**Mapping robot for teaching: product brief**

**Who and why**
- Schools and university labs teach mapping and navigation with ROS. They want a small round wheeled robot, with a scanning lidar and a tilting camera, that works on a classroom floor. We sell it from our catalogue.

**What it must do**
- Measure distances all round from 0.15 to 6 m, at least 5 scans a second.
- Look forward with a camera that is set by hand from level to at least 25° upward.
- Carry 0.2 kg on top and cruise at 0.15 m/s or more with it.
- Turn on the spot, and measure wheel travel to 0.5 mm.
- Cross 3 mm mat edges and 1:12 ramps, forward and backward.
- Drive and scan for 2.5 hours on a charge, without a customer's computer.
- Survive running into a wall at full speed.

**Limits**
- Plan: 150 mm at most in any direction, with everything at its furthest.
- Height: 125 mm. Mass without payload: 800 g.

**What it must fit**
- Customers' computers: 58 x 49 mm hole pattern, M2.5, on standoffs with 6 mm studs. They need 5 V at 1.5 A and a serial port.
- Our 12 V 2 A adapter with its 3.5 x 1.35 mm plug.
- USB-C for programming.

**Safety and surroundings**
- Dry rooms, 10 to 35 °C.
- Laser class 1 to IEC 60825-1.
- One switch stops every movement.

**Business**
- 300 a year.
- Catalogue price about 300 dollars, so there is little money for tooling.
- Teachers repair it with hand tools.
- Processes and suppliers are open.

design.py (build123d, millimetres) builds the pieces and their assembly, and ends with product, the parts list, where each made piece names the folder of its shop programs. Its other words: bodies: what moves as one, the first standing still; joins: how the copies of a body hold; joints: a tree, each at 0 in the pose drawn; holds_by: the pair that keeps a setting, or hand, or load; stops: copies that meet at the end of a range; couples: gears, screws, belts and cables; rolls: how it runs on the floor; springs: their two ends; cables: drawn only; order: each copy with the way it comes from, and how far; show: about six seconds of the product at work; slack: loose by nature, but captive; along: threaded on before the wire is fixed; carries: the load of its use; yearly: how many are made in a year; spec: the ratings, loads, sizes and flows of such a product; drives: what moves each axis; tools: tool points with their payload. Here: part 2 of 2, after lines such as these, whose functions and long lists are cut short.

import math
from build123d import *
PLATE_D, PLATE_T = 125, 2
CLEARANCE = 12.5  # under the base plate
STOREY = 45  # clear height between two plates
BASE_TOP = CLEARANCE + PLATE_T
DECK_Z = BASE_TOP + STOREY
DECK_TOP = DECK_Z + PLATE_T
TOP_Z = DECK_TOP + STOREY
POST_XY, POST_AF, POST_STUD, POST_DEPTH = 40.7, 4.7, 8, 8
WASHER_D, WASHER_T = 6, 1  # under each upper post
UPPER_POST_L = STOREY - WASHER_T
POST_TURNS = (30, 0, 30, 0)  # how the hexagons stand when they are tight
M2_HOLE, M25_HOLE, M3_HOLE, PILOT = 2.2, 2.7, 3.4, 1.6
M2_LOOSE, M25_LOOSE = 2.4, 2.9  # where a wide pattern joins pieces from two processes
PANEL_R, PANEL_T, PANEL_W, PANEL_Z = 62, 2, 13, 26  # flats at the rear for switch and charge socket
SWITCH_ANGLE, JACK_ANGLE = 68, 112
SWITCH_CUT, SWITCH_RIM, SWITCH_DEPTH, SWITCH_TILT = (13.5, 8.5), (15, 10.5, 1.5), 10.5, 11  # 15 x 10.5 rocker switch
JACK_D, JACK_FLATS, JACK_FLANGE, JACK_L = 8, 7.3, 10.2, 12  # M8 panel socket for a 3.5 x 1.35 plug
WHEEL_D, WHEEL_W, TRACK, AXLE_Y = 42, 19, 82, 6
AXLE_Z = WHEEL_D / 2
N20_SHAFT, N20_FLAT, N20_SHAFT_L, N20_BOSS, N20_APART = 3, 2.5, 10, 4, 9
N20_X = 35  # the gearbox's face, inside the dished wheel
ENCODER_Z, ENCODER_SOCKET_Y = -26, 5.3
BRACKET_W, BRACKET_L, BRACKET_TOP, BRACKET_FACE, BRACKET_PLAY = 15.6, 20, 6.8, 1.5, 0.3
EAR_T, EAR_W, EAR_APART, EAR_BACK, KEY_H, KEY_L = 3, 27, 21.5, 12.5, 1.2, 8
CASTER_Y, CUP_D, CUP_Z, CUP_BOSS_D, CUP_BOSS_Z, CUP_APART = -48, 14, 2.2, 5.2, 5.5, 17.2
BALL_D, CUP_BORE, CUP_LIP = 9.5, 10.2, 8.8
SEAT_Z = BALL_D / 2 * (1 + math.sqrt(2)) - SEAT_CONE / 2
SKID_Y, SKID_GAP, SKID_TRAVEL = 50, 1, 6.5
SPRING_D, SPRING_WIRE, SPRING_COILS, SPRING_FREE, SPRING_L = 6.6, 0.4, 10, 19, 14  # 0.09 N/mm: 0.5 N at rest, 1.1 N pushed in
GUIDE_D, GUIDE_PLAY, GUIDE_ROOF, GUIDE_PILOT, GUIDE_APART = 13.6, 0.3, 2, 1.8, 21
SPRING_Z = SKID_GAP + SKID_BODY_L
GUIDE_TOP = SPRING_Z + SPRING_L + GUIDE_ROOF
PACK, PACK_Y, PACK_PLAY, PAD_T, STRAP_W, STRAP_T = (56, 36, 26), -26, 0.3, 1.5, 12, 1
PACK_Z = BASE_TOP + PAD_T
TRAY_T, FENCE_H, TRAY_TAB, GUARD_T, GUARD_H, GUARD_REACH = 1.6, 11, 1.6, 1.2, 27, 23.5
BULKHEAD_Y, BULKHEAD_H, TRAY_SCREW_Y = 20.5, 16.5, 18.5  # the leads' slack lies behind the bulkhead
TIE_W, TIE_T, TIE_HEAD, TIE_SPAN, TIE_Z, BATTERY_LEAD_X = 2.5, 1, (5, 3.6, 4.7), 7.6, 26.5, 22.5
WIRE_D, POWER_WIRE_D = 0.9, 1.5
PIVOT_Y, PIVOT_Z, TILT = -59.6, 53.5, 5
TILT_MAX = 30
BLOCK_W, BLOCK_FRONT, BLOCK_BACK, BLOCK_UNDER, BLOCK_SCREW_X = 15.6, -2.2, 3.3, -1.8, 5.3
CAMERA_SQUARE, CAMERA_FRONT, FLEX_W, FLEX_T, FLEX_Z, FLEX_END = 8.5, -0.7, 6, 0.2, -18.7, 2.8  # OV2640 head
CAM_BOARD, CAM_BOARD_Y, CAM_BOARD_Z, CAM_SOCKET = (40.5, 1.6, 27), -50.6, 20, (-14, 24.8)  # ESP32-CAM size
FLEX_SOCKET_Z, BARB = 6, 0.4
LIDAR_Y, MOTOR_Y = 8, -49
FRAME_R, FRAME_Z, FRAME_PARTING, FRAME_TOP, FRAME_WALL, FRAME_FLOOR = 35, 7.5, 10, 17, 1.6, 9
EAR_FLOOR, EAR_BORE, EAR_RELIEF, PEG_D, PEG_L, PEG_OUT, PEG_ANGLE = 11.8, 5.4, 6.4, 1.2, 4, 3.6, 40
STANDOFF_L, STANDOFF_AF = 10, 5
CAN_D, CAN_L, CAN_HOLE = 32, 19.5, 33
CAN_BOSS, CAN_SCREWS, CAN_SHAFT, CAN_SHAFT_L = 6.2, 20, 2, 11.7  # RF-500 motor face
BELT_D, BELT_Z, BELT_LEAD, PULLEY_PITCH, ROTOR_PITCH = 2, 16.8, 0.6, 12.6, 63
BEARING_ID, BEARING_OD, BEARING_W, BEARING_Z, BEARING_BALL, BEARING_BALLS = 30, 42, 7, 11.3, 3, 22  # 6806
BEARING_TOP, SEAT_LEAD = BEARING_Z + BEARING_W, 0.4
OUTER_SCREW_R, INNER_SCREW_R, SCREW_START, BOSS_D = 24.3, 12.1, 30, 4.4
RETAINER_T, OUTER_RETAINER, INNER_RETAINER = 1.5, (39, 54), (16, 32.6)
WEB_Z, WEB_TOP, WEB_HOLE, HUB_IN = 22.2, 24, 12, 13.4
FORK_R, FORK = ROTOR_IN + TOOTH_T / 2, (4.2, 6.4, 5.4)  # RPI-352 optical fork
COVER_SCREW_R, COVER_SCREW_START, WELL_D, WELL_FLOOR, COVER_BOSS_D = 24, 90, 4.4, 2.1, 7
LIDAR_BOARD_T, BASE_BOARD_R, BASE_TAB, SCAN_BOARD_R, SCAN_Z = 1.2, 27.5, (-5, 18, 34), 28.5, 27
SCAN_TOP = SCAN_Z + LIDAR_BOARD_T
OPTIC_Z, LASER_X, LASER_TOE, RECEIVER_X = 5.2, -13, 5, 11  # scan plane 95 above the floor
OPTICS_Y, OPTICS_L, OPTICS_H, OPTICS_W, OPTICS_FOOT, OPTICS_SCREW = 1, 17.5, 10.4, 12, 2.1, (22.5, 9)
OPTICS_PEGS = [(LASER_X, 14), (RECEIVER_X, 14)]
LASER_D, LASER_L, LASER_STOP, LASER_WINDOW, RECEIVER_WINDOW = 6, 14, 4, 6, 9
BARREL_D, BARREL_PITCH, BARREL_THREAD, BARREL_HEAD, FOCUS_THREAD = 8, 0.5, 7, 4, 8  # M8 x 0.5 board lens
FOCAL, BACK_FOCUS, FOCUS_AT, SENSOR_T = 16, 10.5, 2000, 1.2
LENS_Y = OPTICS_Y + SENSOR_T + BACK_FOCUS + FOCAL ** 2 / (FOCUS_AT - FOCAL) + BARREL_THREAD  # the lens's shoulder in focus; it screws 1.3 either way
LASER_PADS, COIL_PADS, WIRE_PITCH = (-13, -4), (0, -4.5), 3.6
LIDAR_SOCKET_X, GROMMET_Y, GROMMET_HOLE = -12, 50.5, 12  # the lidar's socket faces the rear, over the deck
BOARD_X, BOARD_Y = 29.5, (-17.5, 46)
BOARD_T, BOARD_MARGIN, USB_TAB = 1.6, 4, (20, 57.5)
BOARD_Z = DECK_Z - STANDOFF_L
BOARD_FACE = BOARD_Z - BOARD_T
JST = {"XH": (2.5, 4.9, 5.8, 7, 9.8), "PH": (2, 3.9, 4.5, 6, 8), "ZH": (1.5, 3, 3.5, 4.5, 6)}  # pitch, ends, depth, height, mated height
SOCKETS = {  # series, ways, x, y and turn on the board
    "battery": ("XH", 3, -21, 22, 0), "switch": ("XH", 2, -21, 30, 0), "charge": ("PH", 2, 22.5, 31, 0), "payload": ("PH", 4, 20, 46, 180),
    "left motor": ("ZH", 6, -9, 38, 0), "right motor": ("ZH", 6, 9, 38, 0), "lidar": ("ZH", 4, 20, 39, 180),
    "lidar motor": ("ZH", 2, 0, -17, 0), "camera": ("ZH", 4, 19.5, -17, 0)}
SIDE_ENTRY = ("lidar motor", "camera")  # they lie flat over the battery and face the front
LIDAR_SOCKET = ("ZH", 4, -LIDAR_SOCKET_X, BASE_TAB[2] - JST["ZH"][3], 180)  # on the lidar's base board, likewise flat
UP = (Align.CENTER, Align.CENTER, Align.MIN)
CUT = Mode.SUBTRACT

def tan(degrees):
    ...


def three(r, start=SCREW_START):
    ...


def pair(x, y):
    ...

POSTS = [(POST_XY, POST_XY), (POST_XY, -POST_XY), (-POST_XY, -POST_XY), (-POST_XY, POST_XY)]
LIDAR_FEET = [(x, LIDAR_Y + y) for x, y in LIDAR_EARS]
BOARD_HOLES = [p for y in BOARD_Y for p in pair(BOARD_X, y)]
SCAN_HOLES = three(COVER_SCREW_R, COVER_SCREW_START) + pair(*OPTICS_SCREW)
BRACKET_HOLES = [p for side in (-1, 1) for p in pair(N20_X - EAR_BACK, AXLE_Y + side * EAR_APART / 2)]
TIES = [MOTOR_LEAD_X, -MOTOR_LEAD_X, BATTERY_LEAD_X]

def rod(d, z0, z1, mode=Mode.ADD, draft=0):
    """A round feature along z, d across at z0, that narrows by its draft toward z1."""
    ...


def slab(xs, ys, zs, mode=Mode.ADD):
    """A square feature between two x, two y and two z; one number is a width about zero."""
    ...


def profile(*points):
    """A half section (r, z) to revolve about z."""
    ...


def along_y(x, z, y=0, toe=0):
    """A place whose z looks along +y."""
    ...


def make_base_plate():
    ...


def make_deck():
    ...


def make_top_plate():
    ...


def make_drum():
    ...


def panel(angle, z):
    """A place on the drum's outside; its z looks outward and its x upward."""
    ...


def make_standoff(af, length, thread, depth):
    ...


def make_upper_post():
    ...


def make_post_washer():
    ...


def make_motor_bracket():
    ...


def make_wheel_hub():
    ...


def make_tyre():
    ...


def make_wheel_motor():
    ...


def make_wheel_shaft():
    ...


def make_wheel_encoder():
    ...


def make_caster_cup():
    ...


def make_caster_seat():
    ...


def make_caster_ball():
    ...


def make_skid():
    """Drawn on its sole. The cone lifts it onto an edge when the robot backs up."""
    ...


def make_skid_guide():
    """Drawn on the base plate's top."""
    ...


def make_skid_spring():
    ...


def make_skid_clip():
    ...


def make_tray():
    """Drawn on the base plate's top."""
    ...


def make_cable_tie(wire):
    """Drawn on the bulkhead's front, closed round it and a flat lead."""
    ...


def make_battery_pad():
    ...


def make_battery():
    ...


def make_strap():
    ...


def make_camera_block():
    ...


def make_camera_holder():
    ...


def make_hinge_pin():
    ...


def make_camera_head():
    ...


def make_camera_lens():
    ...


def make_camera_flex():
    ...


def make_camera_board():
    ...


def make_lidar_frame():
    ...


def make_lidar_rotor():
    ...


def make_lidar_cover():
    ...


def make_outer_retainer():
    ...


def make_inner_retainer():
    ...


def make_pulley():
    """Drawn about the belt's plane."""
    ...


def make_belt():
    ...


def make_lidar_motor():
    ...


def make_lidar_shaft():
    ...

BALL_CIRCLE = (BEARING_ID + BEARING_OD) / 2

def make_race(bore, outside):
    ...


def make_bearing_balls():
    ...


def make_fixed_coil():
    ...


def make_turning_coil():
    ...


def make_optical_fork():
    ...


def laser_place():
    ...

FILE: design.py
def make_optics_holder():
    front = OPTICS_Y + OPTICS_L
    with BuildPart() as holder:
        with BuildSketch():
            with Locations((0, OPTICS_SCREW[1])):
                SlotCenterToCenter(2 * OPTICS_SCREW[0], 6)
        extrude(amount=OPTICS_FOOT)
        slab((LASER_X, RECEIVER_X), (OPTICS_SCREW[1] - 1, OPTICS_SCREW[1] + 1), (0, OPTICS_H - 3))  # web that keeps the angle
        for x in (LASER_X, RECEIVER_X):
            slab((x - OPTICS_W / 2, x + OPTICS_W / 2), (OPTICS_Y, front), (0, OPTICS_H))
        with Locations(laser_place()):  # the laser goes in from behind, against a shoulder
            rod(LASER_D + 0.1, -OPTICS_L, LASER_L / 2, CUT)
            rod(LASER_D + 1.6, -OPTICS_L / 2 - 0.4, 1 - OPTICS_L / 2, CUT, 45)
            rod(LASER_STOP, 0, OPTICS_L, CUT)
        with Locations(along_y(RECEIVER_X, OPTIC_Z)):
            rod(BARREL_D - BARREL_PITCH, OPTICS_Y, front, CUT)  # printed at the core size, then tapped M8 x 0.5
            rod(BARREL_D + 0.4, front, front - 1, CUT, 45)
            slab(9.6, 4.8, (OPTICS_Y, OPTICS_Y + SENSOR_T + 0.4), CUT)  # the line sensor has room to be slid onto the laser's spot
        with Locations(*OPTICS_PEGS):
            rod(2, 0, -LIDAR_BOARD_T, draft=5)
        with Locations(*pair(*OPTICS_SCREW)):
            rod(M2_LOOSE, 0, OPTICS_FOOT, CUT)
    return holder.part


def make_laser():
    with BuildPart() as laser:
        rod(LASER_D, -LASER_L / 2, LASER_L / 2)
        chamfer(laser.edges().filter_by(GeomType.CIRCLE), 0.3)
        rod(3, LASER_L / 2 - 1, LASER_L / 2, CUT)
    return laser.part


def make_receiver_lens():
    with BuildPart() as barrel:
        rod(BARREL_D, -BARREL_THREAD, 0)
        rod(BARREL_D + 1.5, 0, BARREL_HEAD)
        rod(BARREL_D - 1, BARREL_HEAD, BARREL_HEAD - 1, CUT, 45)
    return barrel.part


def make_line_sensor():
    with BuildPart() as sensor:
        slab(OPTICS_W + 1, (-1, 0), (0, OPTICS_H))
        slab(9, (0, SENSOR_T), (OPTIC_Z - 2, OPTIC_Z + 2))
    return sensor.part


# ================================================================ Boards and wiring

def make_main_board():
    front, rear = BOARD_Y[0] - BOARD_MARGIN, BOARD_Y[1] + BOARD_MARGIN
    with BuildPart() as board:
        with BuildSketch() as outline:
            with Locations((0, (front + rear) / 2)):
                RectangleRounded(2 * (BOARD_X + BOARD_MARGIN), rear - front, BOARD_MARGIN)
            with Locations((0, USB_TAB[1])):  # tab that brings the USB socket to the drum's wall
                Rectangle(USB_TAB[0], USB_TAB[1], align=(Align.CENTER, Align.MAX))
            fillet([v for v in outline.vertices() if abs(abs(v.X) - USB_TAB[0] / 2) < 0.01], 1.5)
            with Locations(*BOARD_HOLES):
                Circle(M25_HOLE / 2, mode=CUT)
        extrude(amount=BOARD_T)
    return board.part


def make_lidar_base_board():
    left, right, end = BASE_TAB
    with BuildPart() as board:
        with BuildSketch() as outline:
            Circle(BASE_BOARD_R)
            with Locations((left, 0)):  # tab for the optical fork and the socket
                Rectangle(right - left, end, align=Align.MIN)
            fillet([v for v in outline.vertices() if min(abs(v.X - left), abs(v.X - right)) < 0.01], 1)
            with Locations(*three(OUTER_SCREW_R)):
                Circle(M2_HOLE / 2, mode=CUT)
        extrude(amount=LIDAR_BOARD_T)
    return board.part


def make_scan_board():
    with BuildPart() as board:
        with BuildSketch():
            Circle(SCAN_BOARD_R)
            with Locations(*SCAN_HOLES, *OPTICS_PEGS):
                Circle(M2_HOLE / 2, mode=CUT)
        extrude(amount=LIDAR_BOARD_T)
    return board.part


def make_socket(series, ways):
    pitch, ends, depth, high, _ = JST[series]
    long = (ways - 1) * pitch + ends
    with BuildPart() as socket:
        Box(long, depth, high, align=UP)
        slab(long - 1, depth - 1, (1.2, high), CUT)
        slab(1.2, (0, depth), (2, high), CUT)  # keyway
        with GridLocations(pitch, 1, ways, 1):
            rod(0.5, 1, high - 1)
    return socket.part


def make_plug(series, ways):
    pitch, ends, depth, high, mated = JST[series]
    long = (ways - 1) * pitch + ends
    with BuildPart() as plug:
        slab(long - 1, depth - 1, (1.2, high))
        chamfer(plug.edges().group_by(Axis.Z)[0], 0.3)
        slab(long - 0.2, depth - 0.6, (high, mated))
        slab(1, (0, depth / 2), (2.2, high))  # key
        with GridLocations(pitch, 1, ways, 1):
            rod(0.5, 1, high - 0.8, CUT)
    return plug.part


def make_grommet():
    with BuildPart() as grommet:
        rod(GROMMET_HOLE + 4, 0, 2)
        rod(GROMMET_HOLE + 4, -PLATE_T - 2, -PLATE_T)
        fillet(grommet.edges().filter_by(GeomType.CIRCLE), 0.8)
        rod(GROMMET_HOLE, -PLATE_T, 0)
        rod(GROMMET_HOLE - 4, -PLATE_T - 2, 2, CUT)
    return grommet.part


def make_switch_housing():
    (long, wide), rim = SWITCH_CUT, SWITCH_RIM[2]
    with BuildPart() as housing:
        Box(*SWITCH_RIM, align=UP)
        fillet(housing.edges().filter_by(Axis.Z), 1)
        chamfer(housing.faces().sort_by(Axis.Z)[-1].edges(), 0.5)
        slab(long - 0.3, wide - 0.3, (-SWITCH_DEPTH, 0))
        with BuildSketch(Plane.XZ):  # snap wedges behind the panel
            end = long / 2
            Polygon((end - 0.2, -PANEL_T), (end - 0.2, -7), (end + 0.5, -PANEL_T - 0.4), (end + 0.5, -PANEL_T), align=None)
            mirror(about=Plane.YZ)
        extrude(amount=1.9, both=True)
        slab(long - 2.3, wide - 1.7, (-4, rim), CUT)
        with Locations(along_y(0, rim / 2)):
            rod(1.3, 0.4 - wide / 2, wide / 2 - 0.4, CUT)
        with Locations((0, 0), (5, 0)):  # tabs
            slab(0.8, 2.8, (-SWITCH_DEPTH - 6, -SWITCH_DEPTH))
    return housing.part


def make_switch_rocker():
    r, top = SWITCH_CUT[0] / 2 - 1.3, SWITCH_RIM[2] / 2 + 0.3
    end = top + r * tan(SWITCH_TILT)
    with BuildPart() as rocker:
        with BuildSketch(Plane.XZ):
            Circle(r)
            Polygon((0, top), (-r, end), (-r, -2), (r, -2), (r, end), align=None, mode=Mode.INTERSECT)
        extrude(amount=SWITCH_CUT[1] / 2 - 1, both=True)
        Cylinder(0.6, SWITCH_CUT[1] - 0.9, rotation=(90, 0, 0))
    return rocker.part


def make_charge_socket():
    with BuildPart() as socket:
        rod(JACK_D, -JACK_L, 0)
        slab(JACK_D, JACK_FLATS, 2 * JACK_L, Mode.INTERSECT)
        rod(JACK_FLANGE, 0, 1.5)
        chamfer(socket.edges().group_by(Axis.Z)[-1], 0.5)
        rod(3.9, -7.5, 1.5, CUT)
        rod(1.3, -7.5, 0.5)
        with Locations((0, 0), (0, 2.6), (0, -2.6)):  # solder tags
            slab(1.6, 0.3, (-JACK_L - 5, -JACK_L))
    return socket.part


# ================================================================ Screws and nuts

def make_nut(af, high, thread):
    with BuildPart() as nut:
        with BuildSketch():
            RegularPolygon(af / 2, 6, major_radius=False)
            Circle(thread / 2, mode=CUT)
        extrude(amount=high)
    return nut.part


def make_lock_nut():
    with BuildPart() as nut:
        add(make_nut(4, 1.6, 2))
        rod(3.8, 1.6, 2.2, draft=25)
        rod(2, 0, 2.2, CUT)
    return nut.part


def make_button_screw(d, length):
    """ISO 7380."""
    head, high, key = {2.5: (4.7, 1.4, 1.5), 3: (5.7, 1.65, 2)}[d]
    with BuildPart() as screw:
        with BuildSketch(Plane.XZ):
            with BuildLine():
                Polyline((0.21 * head, high), (0, high), (0, -length), (0.38 * d, -length), (d / 2, 0.12 * d - length), (d / 2, 0), (head / 2, 0), (head / 2, 0.15 * high))
                ThreePointArc((head / 2, 0.15 * high), (0.38 * head, 0.67 * high), (0.21 * head, high))
            make_face()
        revolve(axis=Axis.Z)
        with BuildSketch(Plane.XY.offset(high)):
            RegularPolygon(key / 2, 6, major_radius=False)
        extrude(amount=-0.65 * high, mode=CUT)
    return screw.part


def make_pan_screw(d, length, kind="ISO 7045"):
    """A machine screw, the pointed "tapping" screw for plastics, or one with a thin "wafer" head."""
    head, high = {"tapping": (3.8, 1.66), "wafer": (3.6, 0.7)}.get(kind) or {1.6: (3.2, 1.3), 2: (4, 1.6), 2.5: (5, 2.1)}[d]
    tip, point = (0.1 * d, 0.8 * d) if kind == "tapping" else (0.38 * d, 0.12 * d)
    with BuildPart() as screw:
        revolve(profile((0, -length), (tip, -length), (d / 2, point - length), (d / 2, 0), (head / 2, 0), (head / 2, high), (0, high)), Axis.Z)
        fillet(screw.edges().group_by(Axis.Z)[-1], 0.5 * high)
        for size in ((0.5 * head, 0.12 * head), (0.12 * head, 0.5 * head)):
            slab(*size, (0.4 * high, high), CUT)
    return screw.part


# ================================================================ Places

def on_board(thickness, series, ways, x, y, turn, flat=False):
    """A socket's place on a board; one that lies flat faces the board's -y before it is turned."""
    place = Pos(x, y, thickness) * Rot(0, 0, turn)
    return place * Pos(0, 0, JST[series][2] / 2) * Rot(90, 0, 0) if flat else place


FLIP = Rot(0, 180, 0)
LIDAR = Pos(0, LIDAR_Y, DECK_TOP)
LIDAR_MOTOR = LIDAR * Pos(0, MOTOR_Y, FRAME_Z)
BASE_BOARD = LIDAR * Pos(0, 0, FRAME_Z) * FLIP
OPTICS = LIDAR * Pos(0, 0, SCAN_TOP)
HINGE = Pos(0, PIVOT_Y, PIVOT_Z)
CAMERA = HINGE * Rot(-TILT, 0, 0)
MAIN_BOARD = Pos(0, 0, BOARD_Z) * FLIP
DRIVES = [Plane(origin=(side * N20_X, AXLE_Y, AXLE_Z), x_dir=(0, side, 0), z_dir=(side, 0, 0)).location for side in (1, -1)]
WHEELS = [drive * Pos(0, 0, TRACK / 2 - N20_X) for drive in DRIVES]
SWITCH, JACK = panel(SWITCH_ANGLE, PANEL_Z), panel(JACK_ANGLE, PANEL_Z)
ROCKER = SWITCH * Pos(0, 0, SWITCH_RIM[2] / 2) * Rot(0, -SWITCH_TILT, 0)
ON_BOARD = {name: MAIN_BOARD * on_board(BOARD_T, *socket, name in SIDE_ENTRY) for name, socket in SOCKETS.items()}
ENCODER_PLUGS = [drive * along_y(0, ENCODER_Z + JST["ZH"][2] / 2, ENCODER_SOCKET_Y) * Rot(0, 0, 180) for drive in DRIVES]
LIDAR_PLUG = BASE_BOARD * on_board(LIDAR_BOARD_T, *LIDAR_SOCKET, True)
CAMERA_PLUG = along_y(CAM_SOCKET[0], CAM_BOARD_Z + CAM_SOCKET[1], CAM_BOARD_Y + CAM_BOARD[1] / 2) * Rot(0, 0, 180)

if __name__ == "__main__":
    m3, m25, tapping_6, tapping_8 = make_button_screw(3, 8), make_button_screw(2.5, 6), make_pan_screw(2, 6, "tapping"), make_pan_screw(2, 8, "tapping")
    standoff, lower_post, upper_post = make_standoff(STANDOFF_AF, STANDOFF_L, 2.5, STANDOFF_L / 2), make_standoff(POST_AF, STOREY, 3, POST_DEPTH), make_upper_post()
    bracket, motor, shaft, encoder, hub, tyre = make_motor_bracket(), make_wheel_motor(), make_wheel_shaft(), make_wheel_encoder(), make_wheel_hub(), make_tyre()
    m16, m2, m2_nut, can_screw, block_screw = make_pan_screw(1.6, 3), make_pan_screw(2, 8), make_lock_nut(), make_pan_screw(2.5, 4), make_pan_screw(2, 6, "wafer")
    washer, tapping_10, motor_tie = make_post_washer(), make_pan_screw(2, 10, "tapping"), make_cable_tie(WIRE_D)
    socket, plug = ({kind[:2]: make(*kind[:2]) for kind in SOCKETS.values()} for make in (make_socket, make_plug))
    assembly = Compound(children=[
        Pos(0, 0, CLEARANCE) * make_base_plate(),  # Base plate-1
        Pos(0, 0, BASE_TOP) * make_drum(),  # Drum-1
        Pos(0, 0, DECK_Z) * make_deck(),  # Deck-1
        Pos(0, 0, TOP_Z) * make_top_plate(),  # Top plate-1
        *[Pos(x, y, BASE_TOP) * lower_post for x, y in POSTS],  # Lower post
        *[Pos(x, y, DECK_TOP) * washer for x, y in POSTS],  # Post washer
        *[Pos(x, y, DECK_TOP + WASHER_T) * Rot(0, 0, turn) * upper_post for (x, y), turn in zip(POSTS, POST_TURNS)],  # Upper post
        *[Pos(x, y, CLEARANCE) * FLIP * m3 for x, y in POSTS],  # Base screw
        *[Pos(x, y, TOP_Z + PLATE_T) * m3 for x, y in POSTS],  # Top screw
        *[place * bracket for place in DRIVES],  # Motor bracket
        *[place * motor for place in DRIVES],  # Wheel motor
        *[place * shaft for place in DRIVES],  # Wheel shaft
        *[place * encoder for place in DRIVES],  # Wheel encoder
        *[place * socket["ZH", 6] for place in ENCODER_PLUGS],  # Encoder socket
        *[place * Pos(x, y, BRACKET_FACE) * m16 for place in DRIVES for x, y in pair(N20_APART / 2, 0)],  # Gearbox screw
        *[place * hub for place in WHEELS],  # Wheel hub
        *[place * tyre for place in WHEELS],  # Tyre
        *[Pos(x, y, BASE_TOP + EAR_T) * m2 for x, y in BRACKET_HOLES],  # Bracket screw
        *[Pos(x, y, CLEARANCE) * FLIP * m2_nut for x, y in BRACKET_HOLES],  # Bracket nut
        Pos(0, CASTER_Y, 0) * make_caster_cup(),  # Caster cup-1
        Pos(0, CASTER_Y, BALL_D / 2) * make_caster_ball(),  # Caster ball-1
        Pos(0, CASTER_Y, SEAT_Z) * make_caster_seat(),  # Caster seat-1
        *[Pos(x, y, BASE_TOP + TRAY_TAB) * tapping_10 for x, y in pair(CUP_APART / 2, CASTER_Y)],  # Caster screw
        Pos(0, SKID_Y, SKID_GAP) * make_skid(),  # Skid-1
        Pos(0, SKID_Y, BASE_TOP) * make_skid_guide(),  # Skid guide-1
        Pos(0, SKID_Y, SPRING_Z) * make_skid_spring(),  # Skid spring-1
        Pos(0, SKID_Y, GUIDE_TOP) * make_skid_clip(),  # Skid clip-1
        *[Pos(x, y, CLEARANCE) * FLIP * tapping_8 for x, y in pair(GUIDE_APART / 2, SKID_Y)],  # Skid screw
        Pos(0, 0, BASE_TOP) * make_tray(),  # Tray-1
        Pos(0, TRAY_SCREW_Y, CLEARANCE) * FLIP * tapping_8,  # Tray screw-1
        *[Pos(x, BULKHEAD_Y, TIE_Z) * motor_tie for x in TIES[:2]],  # Motor lead tie
        Pos(BATTERY_LEAD_X, BULKHEAD_Y, TIE_Z) * make_cable_tie(POWER_WIRE_D),  # Battery lead tie-1
        Pos(0, PACK_Y, BASE_TOP) * make_battery_pad(),  # Battery pad-1
        Pos(0, PACK_Y, PACK_Z) * make_battery(),  # Battery-1
        Pos(0, PACK_Y, CLEARANCE) * make_strap(),  # Battery strap-1
        SWITCH * make_switch_housing(),  # Switch housing-1
        ROCKER * make_switch_rocker(),  # Switch rocker-1
        JACK * make_charge_socket(),  # Charge socket-1
        JACK * Pos(0, 0, -PANEL_T) * FLIP * make_nut(10, 2, JACK_D),  # Charge socket nut-1
        Pos(0, CAM_BOARD_Y, CAM_BOARD_Z) * make_camera_board(),  # Camera board-1
        CAMERA_PLUG * socket["ZH", 4],  # Camera board socket-1
        HINGE * make_camera_block(),  # Camera block-1
        HINGE * Rot(0, 90, 0) * make_hinge_pin(),  # Hinge pin-1
        CAMERA * make_camera_holder(),  # Camera holder-1
        CAMERA * make_camera_head(),  # Camera head-1
        CAMERA * make_camera_lens(),  # Camera lens-1
        CAMERA * make_camera_flex(),  # Camera flex-1
        *[Pos(x, y, DECK_TOP) * block_screw for x, y in pair(BLOCK_SCREW_X, PIVOT_Y)],  # Camera screw
        Pos(LIDAR_SOCKET_X, GROMMET_Y, DECK_TOP) * make_grommet(),  # Grommet-1
        MAIN_BOARD * make_main_board(),  # Main board-1
        *[Pos(x, y, BOARD_Z) * standoff for x, y in BOARD_HOLES],  # Board standoff
        *[Pos(x, y, DECK_TOP) * m25 for x, y in BOARD_HOLES],  # Deck screw
        *[Pos(x, y, BOARD_FACE) * FLIP * m25 for x, y in BOARD_HOLES],  # Board screw
        ON_BOARD["battery"] * socket["XH", 3],  # Power socket-1
        ON_BOARD["battery"] * plug["XH", 3],  # Power plug-1
        ON_BOARD["switch"] * socket["XH", 2],  # Switch lead socket-1
        ON_BOARD["switch"] * plug["XH", 2],  # Switch lead plug-1
        ON_BOARD["charge"] * socket["PH", 2],  # Charge lead socket-1
        ON_BOARD["charge"] * plug["PH", 2],  # Charge lead plug-1
        ON_BOARD["payload"] * socket["PH", 4],  # Payload socket-1
        *[ON_BOARD[name] * socket["ZH", 6] for name in ("left motor", "right motor")],  # Motor socket
        *[place * plug["ZH", 6] for place in (ON_BOARD["left motor"], ON_BOARD["right motor"], *ENCODER_PLUGS)],  # Motor plug
        ON_BOARD["lidar"] * socket["ZH", 4],  # Data socket-1
        *[place * socket["ZH", 4] for place in (ON_BOARD["camera"], LIDAR_PLUG)],  # Side data socket
        *[place * plug["ZH", 4] for place in (ON_BOARD["lidar"], ON_BOARD["camera"], LIDAR_PLUG, CAMERA_PLUG)],  # Data plug
        ON_BOARD["lidar motor"] * socket["ZH", 2],  # Lidar motor socket-1
        ON_BOARD["lidar motor"] * plug["ZH", 2],  # Lidar motor plug-1
        *[Pos(x, y, DECK_TOP) * standoff for x, y in LIDAR_FEET],  # Lidar standoff
        *[Pos(x, y, DECK_Z) * FLIP * m25 for x, y in LIDAR_FEET],  # Standoff screw
        *[Pos(x, y, DECK_TOP + EAR_FLOOR) * m25 for x, y in LIDAR_FEET],  # Lidar screw
        LIDAR * make_lidar_frame(),  # Lidar frame-1
        LIDAR_MOTOR * make_lidar_motor(),  # Lidar motor-1
        LIDAR_MOTOR * make_lidar_shaft(),  # Lidar shaft-1
        *[LIDAR * Pos(x, y, FRAME_FLOOR) * can_screw for x, y in pair(CAN_SCREWS / 2, MOTOR_Y)],  # Lidar motor screw
        LIDAR * Pos(0, MOTOR_Y, BELT_Z) * make_pulley(),  # Pulley-1
        LIDAR * Pos(0, 0, BELT_Z) * make_belt(),  # Belt-1
        LIDAR * Pos(0, 0, BEARING_Z) * make_race(BALL_CIRCLE + 0.6 * BEARING_BALL, BEARING_OD),  # Outer race-1
        LIDAR * Pos(0, 0, BEARING_Z) * make_race(BEARING_ID, BALL_CIRCLE - 0.6 * BEARING_BALL),  # Inner race-1
        LIDAR * Pos(0, 0, BEARING_Z) * make_bearing_balls(),  # Bearing balls-1
        LIDAR * Pos(0, 0, BEARING_TOP) * make_outer_retainer(),  # Outer retainer-1
        *[LIDAR * Pos(x, y, BEARING_TOP + RETAINER_T) * tapping_6 for x, y in three(OUTER_SCREW_R)],  # Outer retainer screw
        LIDAR * make_lidar_rotor(),  # Lidar rotor-1
        LIDAR * Pos(0, 0, BEARING_Z) * make_turning_coil(),  # Turning coil-1
        LIDAR * Pos(0, 0, BEARING_Z - RETAINER_T) * make_inner_retainer(),  # Inner retainer-1
        *[LIDAR * Pos(x, y, BEARING_Z - RETAINER_T) * FLIP * tapping_6 for x, y in three(INNER_SCREW_R)],  # Inner retainer screw
        BASE_BOARD * make_lidar_base_board(),  # Lidar base board-1
        LIDAR * Pos(0, 0, FRAME_Z) * make_fixed_coil(),  # Fixed coil-1
        LIDAR * Pos(0, FORK_R, FRAME_Z) * make_optical_fork(),  # Optical fork-1
        *[BASE_BOARD * Pos(x, y, LIDAR_BOARD_T) * tapping_6 for x, y in three(OUTER_SCREW_R)],  # Base board screw
        LIDAR * Pos(0, 0, SCAN_Z) * make_scan_board(),  # Scan board-1
        OPTICS * make_optics_holder(),  # Optics holder-1
        OPTICS * laser_place() * make_laser(),  # Laser-1
        OPTICS * along_y(RECEIVER_X, OPTIC_Z, LENS_Y) * make_receiver_lens(),  # Receiver lens-1
        OPTICS * Pos(RECEIVER_X, OPTICS_Y, 0) * make_line_sensor(),  # Line sensor-1
        *[OPTICS * Pos(x, y, OPTICS_FOOT) * tapping_8 for x, y in pair(*OPTICS_SCREW)],  # Optics screw
        LIDAR * make_lidar_cover(),  # Lidar cover-1
        *[OPTICS * Pos(x, y, WELL_FLOOR) * tapping_8 for x, y in three(COVER_SCREW_R, COVER_SCREW_START)],  # Cover screw
    ])


# ================================================================ Product

def made(folder, material, finish):
    return {"folder": folder, "material": material, "finish": finish}


def bought(name, material, finish, grams, *threads, **more):
    return {"bought": name, "material": material, "finish": finish, "grams": grams, **({"threads": list(threads)} if threads else {}), **more}


def thread(d, pitch, z0, z1, x=0, male=False):
    return {"male": male, "d": d, "pitch": pitch, "from": [x, 0, z0], "to": [x, 0, z1]}


def copies(name, count):
    return [f"{name}-{k + 1}" for k in range(count)]


def put(names, way=None, travel=20, **more):
    return {"put": [names] if isinstance(names, str) else names, **({"from": list(way), "travel": travel} if way else {}), **more}


def at(place, *point):
    return [round(v, 2) for v in (place * Pos(*point)).position]


def way_of(place, *direction):
    return [round(v, 4) for v in (place * Pos(*direction)).position - place.position]


def lead_end(place, series, pin=0):
    """Where a wire leaves a plug; pin counts half pitches from its middle."""
    return at(place, pin * JST[series][0] / 2, 0, JST[series][4])


def cable(d, colour, *points, on="chassis"):
    return {"d": d, "finish": f"{colour} plastic", "through": [[on, list(p), list(w)] for p, w in points]}


ABOVE, BELOW, LEFT, RIGHT, REAR, FRONT = (0, 0, 1), (0, 0, -1), (1, 0, 0), (-1, 0, 0), (0, 1, 0), (0, -1, 0)
ALUMINIUM, GREY, BLACK, WHITE = "aluminium 5052-H32", "#8794a6 plastic", "#1b1a22 plastic", "#d6d8d2 plastic"
GEARMOTOR = "micro metal gear motor N20, 6 V, 100:1, 150 rpm, with Hall encoder"
WHEEL = "wheel 42 x 19 with rubber tyre, push fit on the 3 mm D shaft of an N20"
SCAN_MOTOR = "brushed DC motor RF-500, 32 mm, 5 V, 2400 rpm, knurled shaft"
BEARING = "thin section bearing 30 x 42 x 7, radial, 2.9 kN"
CAMERA_UNIT = "camera module OV2640 on a 24-way flex, 50 long"
CAMERA_BOARD = "Wi-Fi camera board, ESP32-CAM size, with a JST ZH socket, 5 V 0.3 A"
ROCKER_SWITCH = "miniature rocker switch KCD11 for a 2 mm panel, 1-pole, 3 A"
DC_SOCKET = "DC charge jack 3.5 x 1.35 with M8 neck, 12 V 2 A"
SHORT_STANDOFF = bought("hexagon standoff M2.5 x 10, female-female, 5 across flats, brass", "brass", "nickel", 1.5,
                        thread(2.5, 0.45, 0, STANDOFF_L / 2), thread(2.5, 0.45, STANDOFF_L, STANDOFF_L / 2))
CABLE_TIE = bought("cable tie 2.5 x 100, nylon, 80 N", "PA66", "white plastic", 0.15, flexible=True)
BOARD_SOCKETS = ["Power socket-1", "Switch lead socket-1", "Charge lead socket-1", "Payload socket-1", *copies("Motor socket", 2), "Data socket-1", "Side data socket-1", "Lidar motor socket-1"]
PAIR = ((-1, "red"), (1, "black"))
MOTOR_WIRES, DATA_WIRES = ("red", "black", "yellow", "green", "blue", "white"), ("red", "black", "yellow", "green")
COIL_LEAD = ((-7.6, WEB_Z - 0.5, REAR), (COIL_PADS[1] - 1.3, WEB_Z - 0.5, REAR), (COIL_PADS[1], WEB_Z + 0.8, ABOVE), (COIL_PADS[1], SCAN_Z, ABOVE))
BATTERY_WIRES = ("red", "black", "white")  # plus, minus, thermistor
FLEX_LOOP = ((-56, 32, BELOW), (-59.2, 26, BELOW), (-55, 17.4, REAR), (CAM_BOARD_Y + 1.8, 21, ABOVE), (CAM_BOARD_Y + 1.8, CAM_BOARD_Z + FLEX_SOCKET_Z, ABOVE))


def drive_steps(k, out):
    back = tuple(-v for v in out)
    return {"group": f"drive {k}", "steps": [
        put(f"Motor bracket-{k}"),
        put([f"Wheel motor-{k}", f"Wheel shaft-{k}", f"Wheel encoder-{k}", f"Encoder socket-{k}"], back, 35),
        put([f"Gearbox screw-{2 * k - 1}", f"Gearbox screw-{2 * k}"], out, 12),
        put([f"Wheel hub-{k}", f"Tyre-{k}"], out, 25),
        put(f"Motor plug-{k + 2}", ABOVE, 10)]}


def flat_run(bends, end, pin, d):
    """One wire's points in a flat lead. The wires lie in a row along x, in the order of the plug at which they end."""
    aside = pin * (d + 0.1) / 2 * way_of(end, 1, 0, 0)[0]
    return [((x + aside, y, z), way) for (x, y, z), way in bends]


def lead(colours, start, end, *bends):
    """The wires of a ZH lead between two plugs; each joins the same way of both."""
    return [cable(WIRE_D, colour, (lead_end(start, "ZH", pin), way_of(start, 0, 0, 1)), *flat_run(bends, end, pin, WIRE_D), (lead_end(end, "ZH", pin), way_of(end, 0, 0, -1)))
            for pin, colour in zip(range(1 - len(colours), len(colours), 2), colours)]


def slack(x, second, d, reach):
    """Over the bulkhead, down through the tie at x, and one and a half turns in the bay behind it; the second turn lies beside the first."""
    wall, top, low, bend = BULKHEAD_Y + TRAY_T + d / 2, BASE_TOP + BULKHEAD_H, BASE_TOP + d + 0.5, 5
    inner, side = wall + 2 * TIE_T + d, low + (reach - wall) / 2
    return [((x, wall - bend, top + bend), REAR), ((x, wall, top), BELOW), ((x, wall, side), BELOW), ((x, (wall + reach) / 2, low), REAR), ((x, reach, side), ABOVE),
            (((x + second) / 2, (inner + reach) / 2, top + 4), FRONT), ((second, inner, side), BELOW), ((second, (inner + reach) / 2, low), REAR), ((second, reach, side), ABOVE)]


def motor_lead(name, place):
    x = lead_end(place, "ZH")[0]
    return lead(MOTOR_WIRES, place, ON_BOARD[name], ((x, AXLE_Y + 5, AXLE_Z + 16), REAR), *slack(x, math.copysign(4, x), WIRE_D, 42))


def battery_lead():
    end = ON_BOARD["battery"]
    bends = [((BATTERY_LEAD_X, PACK_Y + PACK[1] / 2, PACK_Z + 20), REAR), *slack(BATTERY_LEAD_X, BATTERY_LEAD_X - 5, POWER_WIRE_D, 39),
             ((BATTERY_LEAD_X - 2, 29, BASE_TOP + BULKHEAD_H + 1.5), FRONT)]
    return [cable(POWER_WIRE_D, colour, *flat_run(bends, end, pin, POWER_WIRE_D), (lead_end(end, "XH", pin), ABOVE)) for pin, colour in zip((-2, 0, 2), BATTERY_WIRES)]

def lidar_lead():
    x, y, z = lead_end(ON_BOARD["lidar"], "ZH")
    behind = BOARD_Y[1] + BOARD_MARGIN + 2.5  # it passes the main board's rear edge
    return lead(DATA_WIRES, LIDAR_PLUG, ON_BOARD["lidar"], ((LIDAR_SOCKET_X, GROMMET_Y - 1, DECK_TOP), BELOW), ((LIDAR_SOCKET_X, GROMMET_Y, DECK_Z - 2), BELOW),
                ((x + 4, behind, BOARD_Z), BELOW), ((x + 3, behind, z), BELOW), ((x + 1, (y + behind) / 2, z - 6), FRONT))


def camera_lead():
    start, end = lead_end(CAMERA_PLUG, "ZH"), lead_end(ON_BOARD["camera"], "ZH")
    return lead(DATA_WIRES, CAMERA_PLUG, ON_BOARD["camera"], ((end[0] - 3, (start[1] + end[1]) / 2, end[2]), REAR))


product = {
    "name": "ROS SLAM mobile robot base",
    "yearly": 300,
    "pieces": {
        "Base plate": made("base_plate", ALUMINIUM, "satin aluminium"),
        "Deck": made("deck", ALUMINIUM, "satin aluminium"),
        "Top plate": made("top_plate", ALUMINIUM, "satin aluminium"),
        "Drum": made("drum", "PETG", GREY),
        "Camera block": made("camera_block", "PETG", GREY),
        "Camera holder": made("camera_holder", "PETG", GREY),
        "Motor bracket": made("motor_bracket", "PETG", WHITE),
        "Caster cup": made("caster_cup", "PETG", WHITE),
        "Caster seat": made("caster_seat", "acetal (POM)", WHITE),
        "Skid": made("skid", "acetal (POM)", WHITE),
        "Skid guide": made("skid_guide", "PETG", WHITE),
        "Skid spring": made("skid_spring", "stainless steel 304", "steel"),
        "Tray": made("tray", "PETG", WHITE),
        "Battery pad": made("battery_pad", "foam", "black foam"),
        "Lidar frame": made("lidar_frame", "PC-ABS", BLACK),  # moulded: it holds the warm motor against the belt's pull
        "Lidar rotor": made("lidar_rotor", "resin", BLACK),  # rotor, cover and optics holder are printed in a tough, ABS-like resin
        "Lidar cover": made("lidar_cover", "resin", BLACK),
        "Pulley": made("pulley", "acetal (POM)", BLACK),
        "Outer retainer": made("outer_retainer", "acetal (POM)", BLACK),
        "Inner retainer": made("inner_retainer", "acetal (POM)", BLACK),
        "Optics holder": {**made("optics_holder", "resin", BLACK), "threads": [
            {"male": False, "d": BARREL_D, "pitch": BARREL_PITCH, "from": [RECEIVER_X, OPTICS_Y + OPTICS_L, OPTIC_Z], "to": [RECEIVER_X, OPTICS_Y + OPTICS_L - FOCUS_THREAD, OPTIC_Z]}]},
        "Main board": made("main_board", "FR4", "green"),
        "Lidar base board": made("lidar_base_board", "FR4", "green"),
        "Scan board": made("scan_board", "FR4", "green"),
        "Lower post": bought("hexagon standoff M3 x 45, female-female, 4.7 across flats, brass", "brass", "brass", 6.6,
                             thread(3, 0.5, 0, POST_DEPTH), thread(3, 0.5, STOREY, STOREY - POST_DEPTH)),
        "Upper post": bought("male-female hexagon standoff M3 x 44 + 8, 4.7 across flats, nickel-plated brass", "brass", "nickel", 7.2,
                             thread(3, 0.5, 0, -POST_STUD, male=True), thread(3, 0.5, UPPER_POST_L, UPPER_POST_L - POST_DEPTH)),
        "Post washer": bought("nylon retaining washer 3 x 6 x 1", "PA66", "#b9bbba plastic", 0.025),
        "Board standoff": SHORT_STANDOFF,
        "Lidar standoff": SHORT_STANDOFF,
        "Wheel motor": bought(GEARMOTOR, "steel", "zinc steel", 13.5, *[thread(1.6, 0.35, 0, -1.5, x) for x, _ in pair(N20_APART / 2, 0)]),
        "Wheel shaft": bought(GEARMOTOR, "steel", "steel", 1.5),
        "Wheel encoder": bought(GEARMOTOR, "FR4", "dark green plastic", 2.5),
        "Encoder socket": bought(GEARMOTOR, "PA66", "white plastic", 0.3),
        "Wheel hub": bought(WHEEL, "ABS", WHITE, 4.2),
        "Tyre": bought(WHEEL, "rubber", "black rubber", 8),
        "Caster ball": bought("nylon ball 9.5", "PA66", WHITE, 0.5),
        "Battery": bought("lithium polymer pack 2S, 7.4 V 3000 mAh, 56 x 36 x 26, with protection and balancing board and 10k thermistor", "lithium cells", "blue plastic", 120),
        "Motor lead tie": CABLE_TIE,
        "Battery lead tie": CABLE_TIE,
        "Battery strap": bought("hook-and-loop strap 12 x 250", "nylon webbing", "black fabric", 2, flexible=True),
        "Switch housing": bought(ROCKER_SWITCH, "PA66", "black plastic", 1.4),
        "Switch rocker": bought(ROCKER_SWITCH, "PA66", "black plastic", 0.5),
        "Charge socket": bought(DC_SOCKET, "PA6-GF30", "black plastic", 1, thread(JACK_D, 0.75, -JACK_L, 0, male=True)),
        "Charge socket nut": bought("panel nut M8 x 0.75", "brass", "nickel", 0.6, thread(JACK_D, 0.75, 0, 2)),
        "Camera board": bought(CAMERA_BOARD, "FR4", "black plastic", 8),
        "Camera board socket": bought(CAMERA_BOARD, "PA66", "white plastic", 0.2),
        "Camera head": bought(CAMERA_UNIT, "plastic", "#2b2d36 plastic", 0.6),
        "Camera lens": bought(CAMERA_UNIT, "glass", "#b0607c plastic", 0.05),
        "Camera flex": bought(CAMERA_UNIT, "polyimide", "#b9835a plastic", 0.05, flexible=True),
        "Camera screw": bought("wafer-head thread-forming screw 2 x 6", "steel", "nickel", 0.18, thread(2, -0.6, 0, -6, male=True)),
        "Hinge pin": bought("coiled spring pin ISO 8751 1.5 x 14, light duty", "spring steel", "blackened steel", 0.09),
        "Grommet": bought("rubber grommet for a 12 mm hole, 12 x 8, 2 mm panel", "rubber", "black rubber", 0.95, flexible=True),
        "Power socket": bought("JST XH board socket, 3 ways, 3 A", "PA66", "white plastic", 0.4),
        "Power plug": bought("JST XH plug, 3 ways, 3 A", "PA66", "white plastic", 0.4),
        "Switch lead socket": bought("JST XH board socket, 2 ways, 3 A", "PA66", "white plastic", 0.3),  # the battery's plug doesn't fit it
        "Switch lead plug": bought("JST XH plug, 2 ways, 3 A", "PA66", "white plastic", 0.3),
        "Payload socket": bought("JST PH board socket, 4 ways, 2 A", "PA66", "white plastic", 0.3),
        "Charge lead socket": bought("JST PH board socket, 2 ways, 2 A", "PA66", "white plastic", 0.2),
        "Charge lead plug": bought("JST PH plug, 2 ways, 2 A", "PA66", "white plastic", 0.2),
        "Motor socket": bought("JST ZH board socket, 6 ways, 1 A", "PA66", "white plastic", 0.3),
        "Motor plug": bought("JST ZH plug, 6 ways, 1 A", "PA66", "white plastic", 0.2),
        "Data socket": bought("JST ZH board socket, 4 ways, 1 A", "PA66", "white plastic", 0.2),
        "Side data socket": bought("JST ZH board socket, side entry, 4 ways, 1 A", "PA66", "white plastic", 0.2),
        "Data plug": bought("JST ZH plug, 4 ways, 1 A", "PA66", "white plastic", 0.15),
        "Lidar motor socket": bought("JST ZH board socket, side entry, 2 ways, 1 A", "PA66", "white plastic", 0.1),
        "Lidar motor plug": bought("JST ZH plug, 2 ways, 1 A", "PA66", "white plastic", 0.1),
        "Lidar motor": bought(SCAN_MOTOR, "steel", "zinc steel", 44, *[thread(2.5, 0.45, 0, -3, x) for x, _ in pair(CAN_SCREWS / 2, 0)]),
        "Lidar shaft": bought(SCAN_MOTOR, "steel", "steel", 0.36),
        "Belt": bought("round rubber drive belt 66 x 2, EPDM 70 Shore A", "rubber EPDM", "#4a4952 rubber", 0.8, flexible=True),  # stretched 8 %: 1.1 N a span
        "Outer race": bought(BEARING, "bearing steel", "ground steel", 12),
        "Inner race": bought(BEARING, "bearing steel", "ground steel", 10.2),
        "Bearing balls": bought(BEARING, "steel balls in a brass cage", "brass", 2.8),
        "Fixed coil": bought("power transfer coil 14 x 14 on a ferrite tube, 28 turns, 24 uH", "copper", "copper", 7),
        "Turning coil": bought("self-bonded power transfer coil 19.7 x 11, 43 turns, 27 uH in air", "copper", "copper", 7),
        "Optical fork": bought("slotted optical switch RPI-352, 3 mm gap", "plastic", "black plastic", 0.2),
        "Laser": bought("laser diode module 780 nm with power control, 3 V 30 mA, class 1, 6 x 14", "brass", "brass", 2),
        "Receiver lens": bought("board lens M8 x 0.5, f 16, back focus 10.5, with 780 nm filter", "aluminium", "black plastic", 1.5,
                                thread(BARREL_D, BARREL_PITCH, 0, -BARREL_THREAD, male=True)),
        "Line sensor": bought("CMOS line sensor on a carrier, 3.3 V", "FR4", "dark green plastic", 0.6),
        # The machine screws and the posts' studs have a nylon locking patch; they are listed by their plain sizes
        **{name: {"bought": size, "finish": "nickel"} for size, names in {
            "ISO7380 M3x8": ["Base screw", "Top screw"],
            "ISO7380 M2.5x6": ["Deck screw", "Board screw", "Standoff screw", "Lidar screw"],
            "ISO7045 M2.5x4": ["Lidar motor screw"],
            "ISO7045 M2x8": ["Bracket screw"],
            "ISO7045 M1.6x3": ["Gearbox screw"],
            "DIN6799 4": ["Skid clip"],
            "ISO10511 M2": ["Bracket nut"],
            "TAPPING 2x6": ["Outer retainer screw", "Inner retainer screw", "Base board screw"],
            "TAPPING 2x8": ["Skid screw", "Tray screw", "Optics screw", "Cover screw"],
            "TAPPING 2x10": ["Caster screw"]}.items() for name in names},
    },
    "bodies": {
        "chassis": ["Base plate-1"],
        "left wheel": ["Wheel shaft-1", "Wheel hub-1", "Tyre-1"],
        "right wheel": ["Wheel shaft-2", "Wheel hub-2", "Tyre-2"],
        "caster": ["Caster ball-1"],
        "skid": ["Skid-1", "Skid clip-1"],
        "turret": ["Lidar rotor-1", "Inner race-1", "Inner retainer-1", "Turning coil-1", "Scan board-1", "Optics holder-1", "Laser-1", "Receiver lens-1",
                   "Line sensor-1", "Lidar cover-1", *copies("Inner retainer screw", 3), *copies("Optics screw", 2), *copies("Cover screw", 3)],
        "pulley": ["Lidar shaft-1", "Pulley-1"],
        "camera": ["Camera holder-1", "Camera head-1", "Camera lens-1", "Camera flex-1"],
        "rocker": ["Switch rocker-1"],
    },
    "joins": [
        *[[f"Wheel hub-{k}", f"Wheel shaft-{k}", "press"] for k in (1, 2)], ["Pulley-1", "Lidar shaft-1", "press"],  # on the D shaft; on a knurl
        ["Outer race-1", "Lidar frame-1", "press"], ["Inner race-1", "Lidar rotor-1", "glue"],  # against shoulders, behind retainers
        ["Hinge pin-1", "Camera block-1", "press"], ["Camera head-1", "Camera holder-1", "glue"],
        ["Switch housing-1", "Drum-1", "snap"], ["Grommet-1", "Deck-1", "snap"], ["Camera board-1", "Drum-1", "snap"],
        *[[name, "Tray-1", "tie"] for name in (*copies("Motor lead tie", 2), "Battery lead tie-1")],
        ["Battery pad-1", "Base plate-1", "glue"], ["Battery strap-1", "Base plate-1", "tie"], ["Battery strap-1", "Battery-1", "tie"],  # hook and loop
        ["Turning coil-1", "Lidar rotor-1", "glue"], ["Fixed coil-1", "Lidar base board-1", "glue"], ["Line sensor-1", "Scan board-1", "solder"],
        *[[name, "Optics holder-1", "glue"] for name in ("Laser-1", "Line sensor-1")],
        *[[name, "Lidar base board-1", "solder"] for name in ("Fixed coil-1", "Optical fork-1", "Side data socket-2")],
        *[[name, "Main board-1", "solder"] for name in BOARD_SOCKETS],
        # The plugs are pushed on by hand and held by their contacts and friction locks
        *[[f"{lead} plug-{k + 1}", f"{lead} socket-{k + 1}", "press"] for lead, count in (("Power", 1), ("Switch lead", 1), ("Charge lead", 1), ("Motor", 2), ("Data", 1), ("Lidar motor", 1)) for k in range(count)],
        *[[f"Motor plug-{k + 2}", f"Encoder socket-{k}", "press"] for k in (1, 2)], *[[f"Data plug-{k + 1}", f"Side data socket-{k}", "press"] for k in (1, 2)],
        ["Data plug-4", "Camera board socket-1", "press"],
    ],
    "joints": [
        {"name": "left wheel", "type": "hinge", "on": "chassis", "moves": "left wheel", "at": [TRACK / 2, AXLE_Y, AXLE_Z], "axis": [1, 0, 0]},
        {"name": "right wheel", "type": "hinge", "on": "chassis", "moves": "right wheel", "at": [-TRACK / 2, AXLE_Y, AXLE_Z], "axis": [1, 0, 0]},
        {"name": "caster", "type": "ball", "on": "chassis", "moves": "caster", "at": [0, CASTER_Y, BALL_D / 2], "axis": [0, 0, 1], "slack": True},
        {"name": "skid", "type": "slide", "on": "chassis", "moves": "skid", "at": [0, SKID_Y, SPRING_Z], "axis": [0, 0, 1], "range": [0, SKID_TRAVEL]},
        {"name": "turret", "type": "hinge", "on": "chassis", "moves": "turret", "at": at(LIDAR, 0, 0, BEARING_Z + BEARING_W / 2), "axis": [0, 0, 1]},
        {"name": "lidar motor", "type": "hinge", "on": "chassis", "moves": "pulley", "at": at(LIDAR_MOTOR, 0, 0, 0), "axis": [0, 0, 1]},
        {"name": "camera tilt", "type": "hinge", "on": "chassis", "moves": "camera", "at": [0, PIVOT_Y, PIVOT_Z], "axis": [-1, 0, 0],
         "range": [-TILT, TILT_MAX - TILT], "holds_by": ["Hinge pin-1", "Camera holder-1"]},
        {"name": "switch", "type": "hinge", "on": "chassis", "moves": "rocker", "at": at(ROCKER, 0, 0, 0), "axis": way_of(SWITCH, 0, 1, 0),
         "range": [0, 2 * SWITCH_TILT], "holds_by": ["Switch housing-1", "Switch rocker-1"]},
    ],
    "stops": [{"joint": "camera tilt", "at": -TILT, "between": ["Camera holder-1", "Camera block-1"]},
              {"joint": "camera tilt", "at": TILT_MAX - TILT, "between": ["Camera holder-1", "Drum-1"]},
              {"joint": "skid", "at": 0, "between": ["Skid clip-1", "Skid guide-1"]},
              {"joint": "skid", "at": SKID_TRAVEL, "between": ["Skid-1", "Base plate-1"]}],
    "springs": [{"copy": "Skid spring-1", "from": ["skid", [0, SKID_Y, SPRING_Z]], "to": ["chassis", [0, SKID_Y, SPRING_Z + SPRING_L]]}],
    "couples": [{"follows": "lidar motor", "drive": "turret", "between": ["Pulley-1", "Lidar rotor-1"], "belt": "Belt-1"}],
    "rolls": {"along": [0, -1, 0], "wheels": [["left wheel", "Tyre-1"], ["right wheel", "Tyre-2"]]},
    "drives": [
        *[{"joint": f"{side} wheel", "by": [f"Wheel motor-{k}", f"Wheel shaft-{k}"], "rated": 0.065, "peak": 0.16, "speed": 900, "brake": False} for k, side in ((1, "left"), (2, "right"))],  # 540 at rated load
        {"joint": "turret", "by": ["Lidar motor-1", "Lidar shaft-1"], "rated": 0.0045, "peak": 0.02, "speed": 2160, "brake": False}],
    "tools": [{"on": "Top plate-1", "at": [0, 0, TOP_Z + PLATE_T], "payload_kg": 0.2}],
    "carries": [{"on": ["Top plate-1"], "newtons": 2}],
    # Rails
    #   VBAT 7.4 V (6.4 to 8.4), 3 A: battery with its protection and balancing board, J1, resettable fuse F1 (4 A when cold).
    #   Charging, 9.5 to 20 V: a 12 V 2 A adapter, the jack, J3, fuse F2 and D1 feed the charger U6. It gives VBAT 1.5 A up to 8.4 V, and watches the pack's thermistor on J1.
    #   VM 7.4 V, 3 A: from VBAT through the rocker switch on J2. The switch is the stop: it cuts every drive.
    #   +5V, 3 A: step-down converter U4 from VM (to 98 % duty), for lidar (0.4 A), lidar motor (0.3 A), camera board (0.3 A), +3V3 (0.14 A) and payload (1.8 A).
    #   +3V3, 0.8 A: regulator U5 from +5V, for controller, gyro and encoders.
    #   Turret 5 V, 0.06 A: a bridge on the lidar base board drives the fixed coil at 100 kHz; the scan board rectifies what the turning coil picks up,
    #   and makes 3.3 V, and from that 3.0 V for the laser.
    # Loads
    #   Wheel motors, 0.17 A rated and 0.7 A stalled: the two 1.2 A bridges of U2, 6 V mean, six-wire leads from J4 and J5. U2 brakes by shorting them.
    #   Wheel encoders: two inputs of U1 each, in the same leads. Gyro: U3 on the main board.
    #   Lidar motor: transistor Q1, two wires from J7. Lidar: 5 V and serial data, four wires from J6.
    #   Optical fork, amplifier and comparator: on the lidar base board. Laser and line sensor: on the scan board.
    #   Payload: J10 gives a computer on the top plate 5 V through fuse F3, and a serial port; its owner's lead passes the cable holes.
    #   USB-C: J9 programs U1. The TVS array U7 behind it clamps both data lines and VBUS.
    #   Without a payload, at rated load: 1.14 A x 5 V / 0.9 + 2 x 0.17 A x 6 V = 8.4 W. 95 % of the pack's 22.2 Wh lasts 2.5 hours.
    "cables": [
        *motor_lead("left motor", ENCODER_PLUGS[0]), *motor_lead("right motor", ENCODER_PLUGS[1]), *lidar_lead(), *camera_lead(), *battery_lead(),
        *[cable(POWER_WIRE_D, "red", (at(SWITCH, x, 0, -SWITCH_DEPTH - 6), way_of(SWITCH, 0, 0, -1)), (lead_end(ON_BOARD["switch"], "XH", pin), ABOVE)) for pin, x in ((-1, 0), (1, 5))],
        *[cable(1.2, colour, (at(JACK, 0, y, -JACK_L - 5), way_of(JACK, 0, 0, -1)), (lead_end(ON_BOARD["charge"], "PH", pin), ABOVE)) for (pin, colour), y in zip(PAIR, (0, -2.6))],
        *[cable(WIRE_D, colour, (at(LIDAR_MOTOR, -8 * pin, 0, -CAN_L - 2.5), BELOW), ((-8 * pin, LIDAR_Y + MOTOR_Y + 4, PACK_Z + PACK[2] + 2), REAR),
                (lead_end(ON_BOARD["lidar motor"], "ZH", pin), REAR)) for pin, colour in PAIR],
        {"d": FLEX_T, "finish": "#b9835a plastic", "through": [["camera", at(CAMERA, 0, FLEX_END, FLEX_Z + FLEX_T / 2), way_of(CAMERA, 0, 1, 0)],
                                                             *[["chassis", [0, y, z], list(way)] for y, z, way in FLEX_LOOP]]},
        *[cable(0.5, colour, (at(OPTICS * laser_place(), pin, 0, -LASER_L / 2), FRONT), (at(OPTICS, LASER_PADS[0] + pin * WIRE_PITCH / 2, LASER_PADS[1], 0), BELOW), on="turret") for pin, colour in PAIR],
        *[cable(0.4, "orange", *[(at(LIDAR, pin * WIRE_PITCH / 2, y, z), way) for y, z, way in COIL_LEAD], on="turret") for pin, _ in PAIR],
    ],
    "order": [
        drive_steps(1, LEFT), drive_steps(2, RIGHT),
        {"group": "caster", "steps": [put("Caster cup-1"), put("Caster ball-1", ABOVE), put("Caster seat-1", ABOVE)]},
        {"group": "drum", "steps": [
            put("Drum-1"),
            put(["Switch housing-1", "Switch rocker-1"], way_of(SWITCH, 0, 0, 1), 25),
            put("Charge socket-1", way_of(JACK, 0, 0, 1), 25), put("Charge socket nut-1", way_of(JACK, 0, 0, -1))]},
        {"group": "camera board", "steps": [put(["Camera board-1", "Camera board socket-1"]), put("Data plug-4", REAR, 10)]},
        {"group": "camera", "steps": [
            put("Camera holder-1"), put(["Camera head-1", "Camera lens-1", "Camera flex-1"], way_of(CAMERA, 0, 1, 0), 12),
            put("Camera block-1", ABOVE, 12), put("Hinge pin-1", LEFT)]},
        {"group": "rotor", "steps": [put("Lidar rotor-1"), put("Turning coil-1", BELOW)]},
        {"group": "base board", "steps": [put("Lidar base board-1"), put(["Fixed coil-1", "Optical fork-1"], ABOVE), put("Side data socket-2", BELOW, 10)]},
        # On a jig, with a target at 2 m: the laser is bonded level, the lens is screwed into focus and locked with lacquer, and the sensor is slid onto the spot and bonded.
        {"group": "optics", "steps": [
            put("Optics holder-1"), put("Laser-1", way_of(laser_place(), 0, 0, -1)), put("Receiver lens-1", REAR), put("Line sensor-1", FRONT, 10)]},
        # Sensor and laser are soldered from the board's free underside. The ranges are then calibrated from 0.15 to 6 m, which takes out the laser's aim.
        {"group": "scan board", "steps": [put("Scan board-1"), put("@optics", ABOVE)]},
        {"group": "lidar", "steps": [
            put("Lidar frame-1"),
            put(["Outer race-1", "Inner race-1", "Bearing balls-1"], ABOVE), put("Outer retainer-1", ABOVE), put(copies("Outer retainer screw", 3), ABOVE),
            put(["Lidar motor-1", "Lidar shaft-1"], BELOW, 25), put(copies("Lidar motor screw", 2), ABOVE), put("Pulley-1", ABOVE),
            put("@rotor", ABOVE), put("Inner retainer-1", BELOW), put(copies("Inner retainer screw", 3), BELOW),
            put("@base board", BELOW, 25), put(copies("Base board screw", 3), BELOW),
            put("@scan board", ABOVE), put(copies("Optics screw", 2), ABOVE),  # the coil's leads are soldered from above
            put("Belt-1", in_place="wound"),  # stretched over the rotor's lip and the pulley
            put("Lidar cover-1", ABOVE, 30), put(copies("Cover screw", 3), ABOVE, 25)]},
        {"group": "main board", "steps": [put("Main board-1"), put(BOARD_SOCKETS, BELOW, 10)]},
        {"group": "base", "steps": [
            put("Base plate-1"),
            put("@drive 1", ABOVE, 35), put("@drive 2", ABOVE, 35), put(copies("Bracket screw", 4), ABOVE), put(copies("Bracket nut", 4), BELOW),
            put("Skid guide-1", ABOVE), put(copies("Skid screw", 2), BELOW), put("Skid spring-1", BELOW, 25), put("Skid-1", BELOW, 30), put("Skid clip-1", FRONT, 10),
            put("Tray-1", ABOVE, 35), put("Tray screw-1", BELOW), put("@caster", BELOW), put(copies("Caster screw", 2), ABOVE),
            put("Battery pad-1", ABOVE), put("Battery-1", ABOVE, 30), put("Battery strap-1", in_place="threaded"),
            put([*copies("Motor lead tie", 2), "Battery lead tie-1"], in_place="tied")]},
        put("Deck-1"), put("Grommet-1", ABOVE, 10),
        put(copies("Lidar standoff", 4), ABOVE), put(copies("Standoff screw", 4), BELOW),
        put(copies("Board standoff", 4), BELOW), put(copies("Deck screw", 4), ABOVE),
        put("@camera", BELOW, 25), put(copies("Camera screw", 2), ABOVE),
        put("@lidar", ABOVE, 40), put(copies("Lidar screw", 4), ABOVE), put("Data plug-3", REAR, 10),
        put("@main board", BELOW), put(copies("Board screw", 4), BELOW),
        put(copies("Lower post", 4), BELOW), put(copies("Post washer", 4), ABOVE), put(copies("Upper post", 4), ABOVE), put("Top plate-1", ABOVE), put(copies("Top screw", 4), ABOVE),
        # It now stands on its top plate. The camera board snaps in behind the flex, whose end is then folded over its edge and latched, in full view.
        put("@drum", BELOW, 55), put("@camera board", BELOW, 40),
        put(["Data plug-2", "Lidar motor plug-1"], FRONT, 5), put(["Switch lead plug-1", "Charge lead plug-1", "Data plug-1"], BELOW, 12),
        # The base's three leads are 110 long beyond their ties: it stands on its wheels before the body, which lies on its side, while they are plugged in.
        put([*copies("Motor plug", 2), "Power plug-1"], BELOW, 12),
        put("@base", BELOW, 40), put(copies("Base screw", 4), BELOW),
    ],
    "show": [
        {"move": {"switch": 2 * SWITCH_TILT}, "seconds": 0.4},
        {"move": {"camera tilt": TILT_MAX - TILT, "turret": 360}, "seconds": 1},
        {"move": {"camera tilt": 0, "turret": 720}, "seconds": 1, "steady": True},
        {"move": {"roll": 200, "turret": 1440}, "seconds": 2, "steady": True},
        {"move": {"roll": 0, "turret": 2160}, "seconds": 2, "steady": True}],
    "spec": {"size": [PLATE_D, PLATE_D, 110], "grams": 700, "volts": 7.4, "watts": 8.4, "run_hours": 2.5},
}
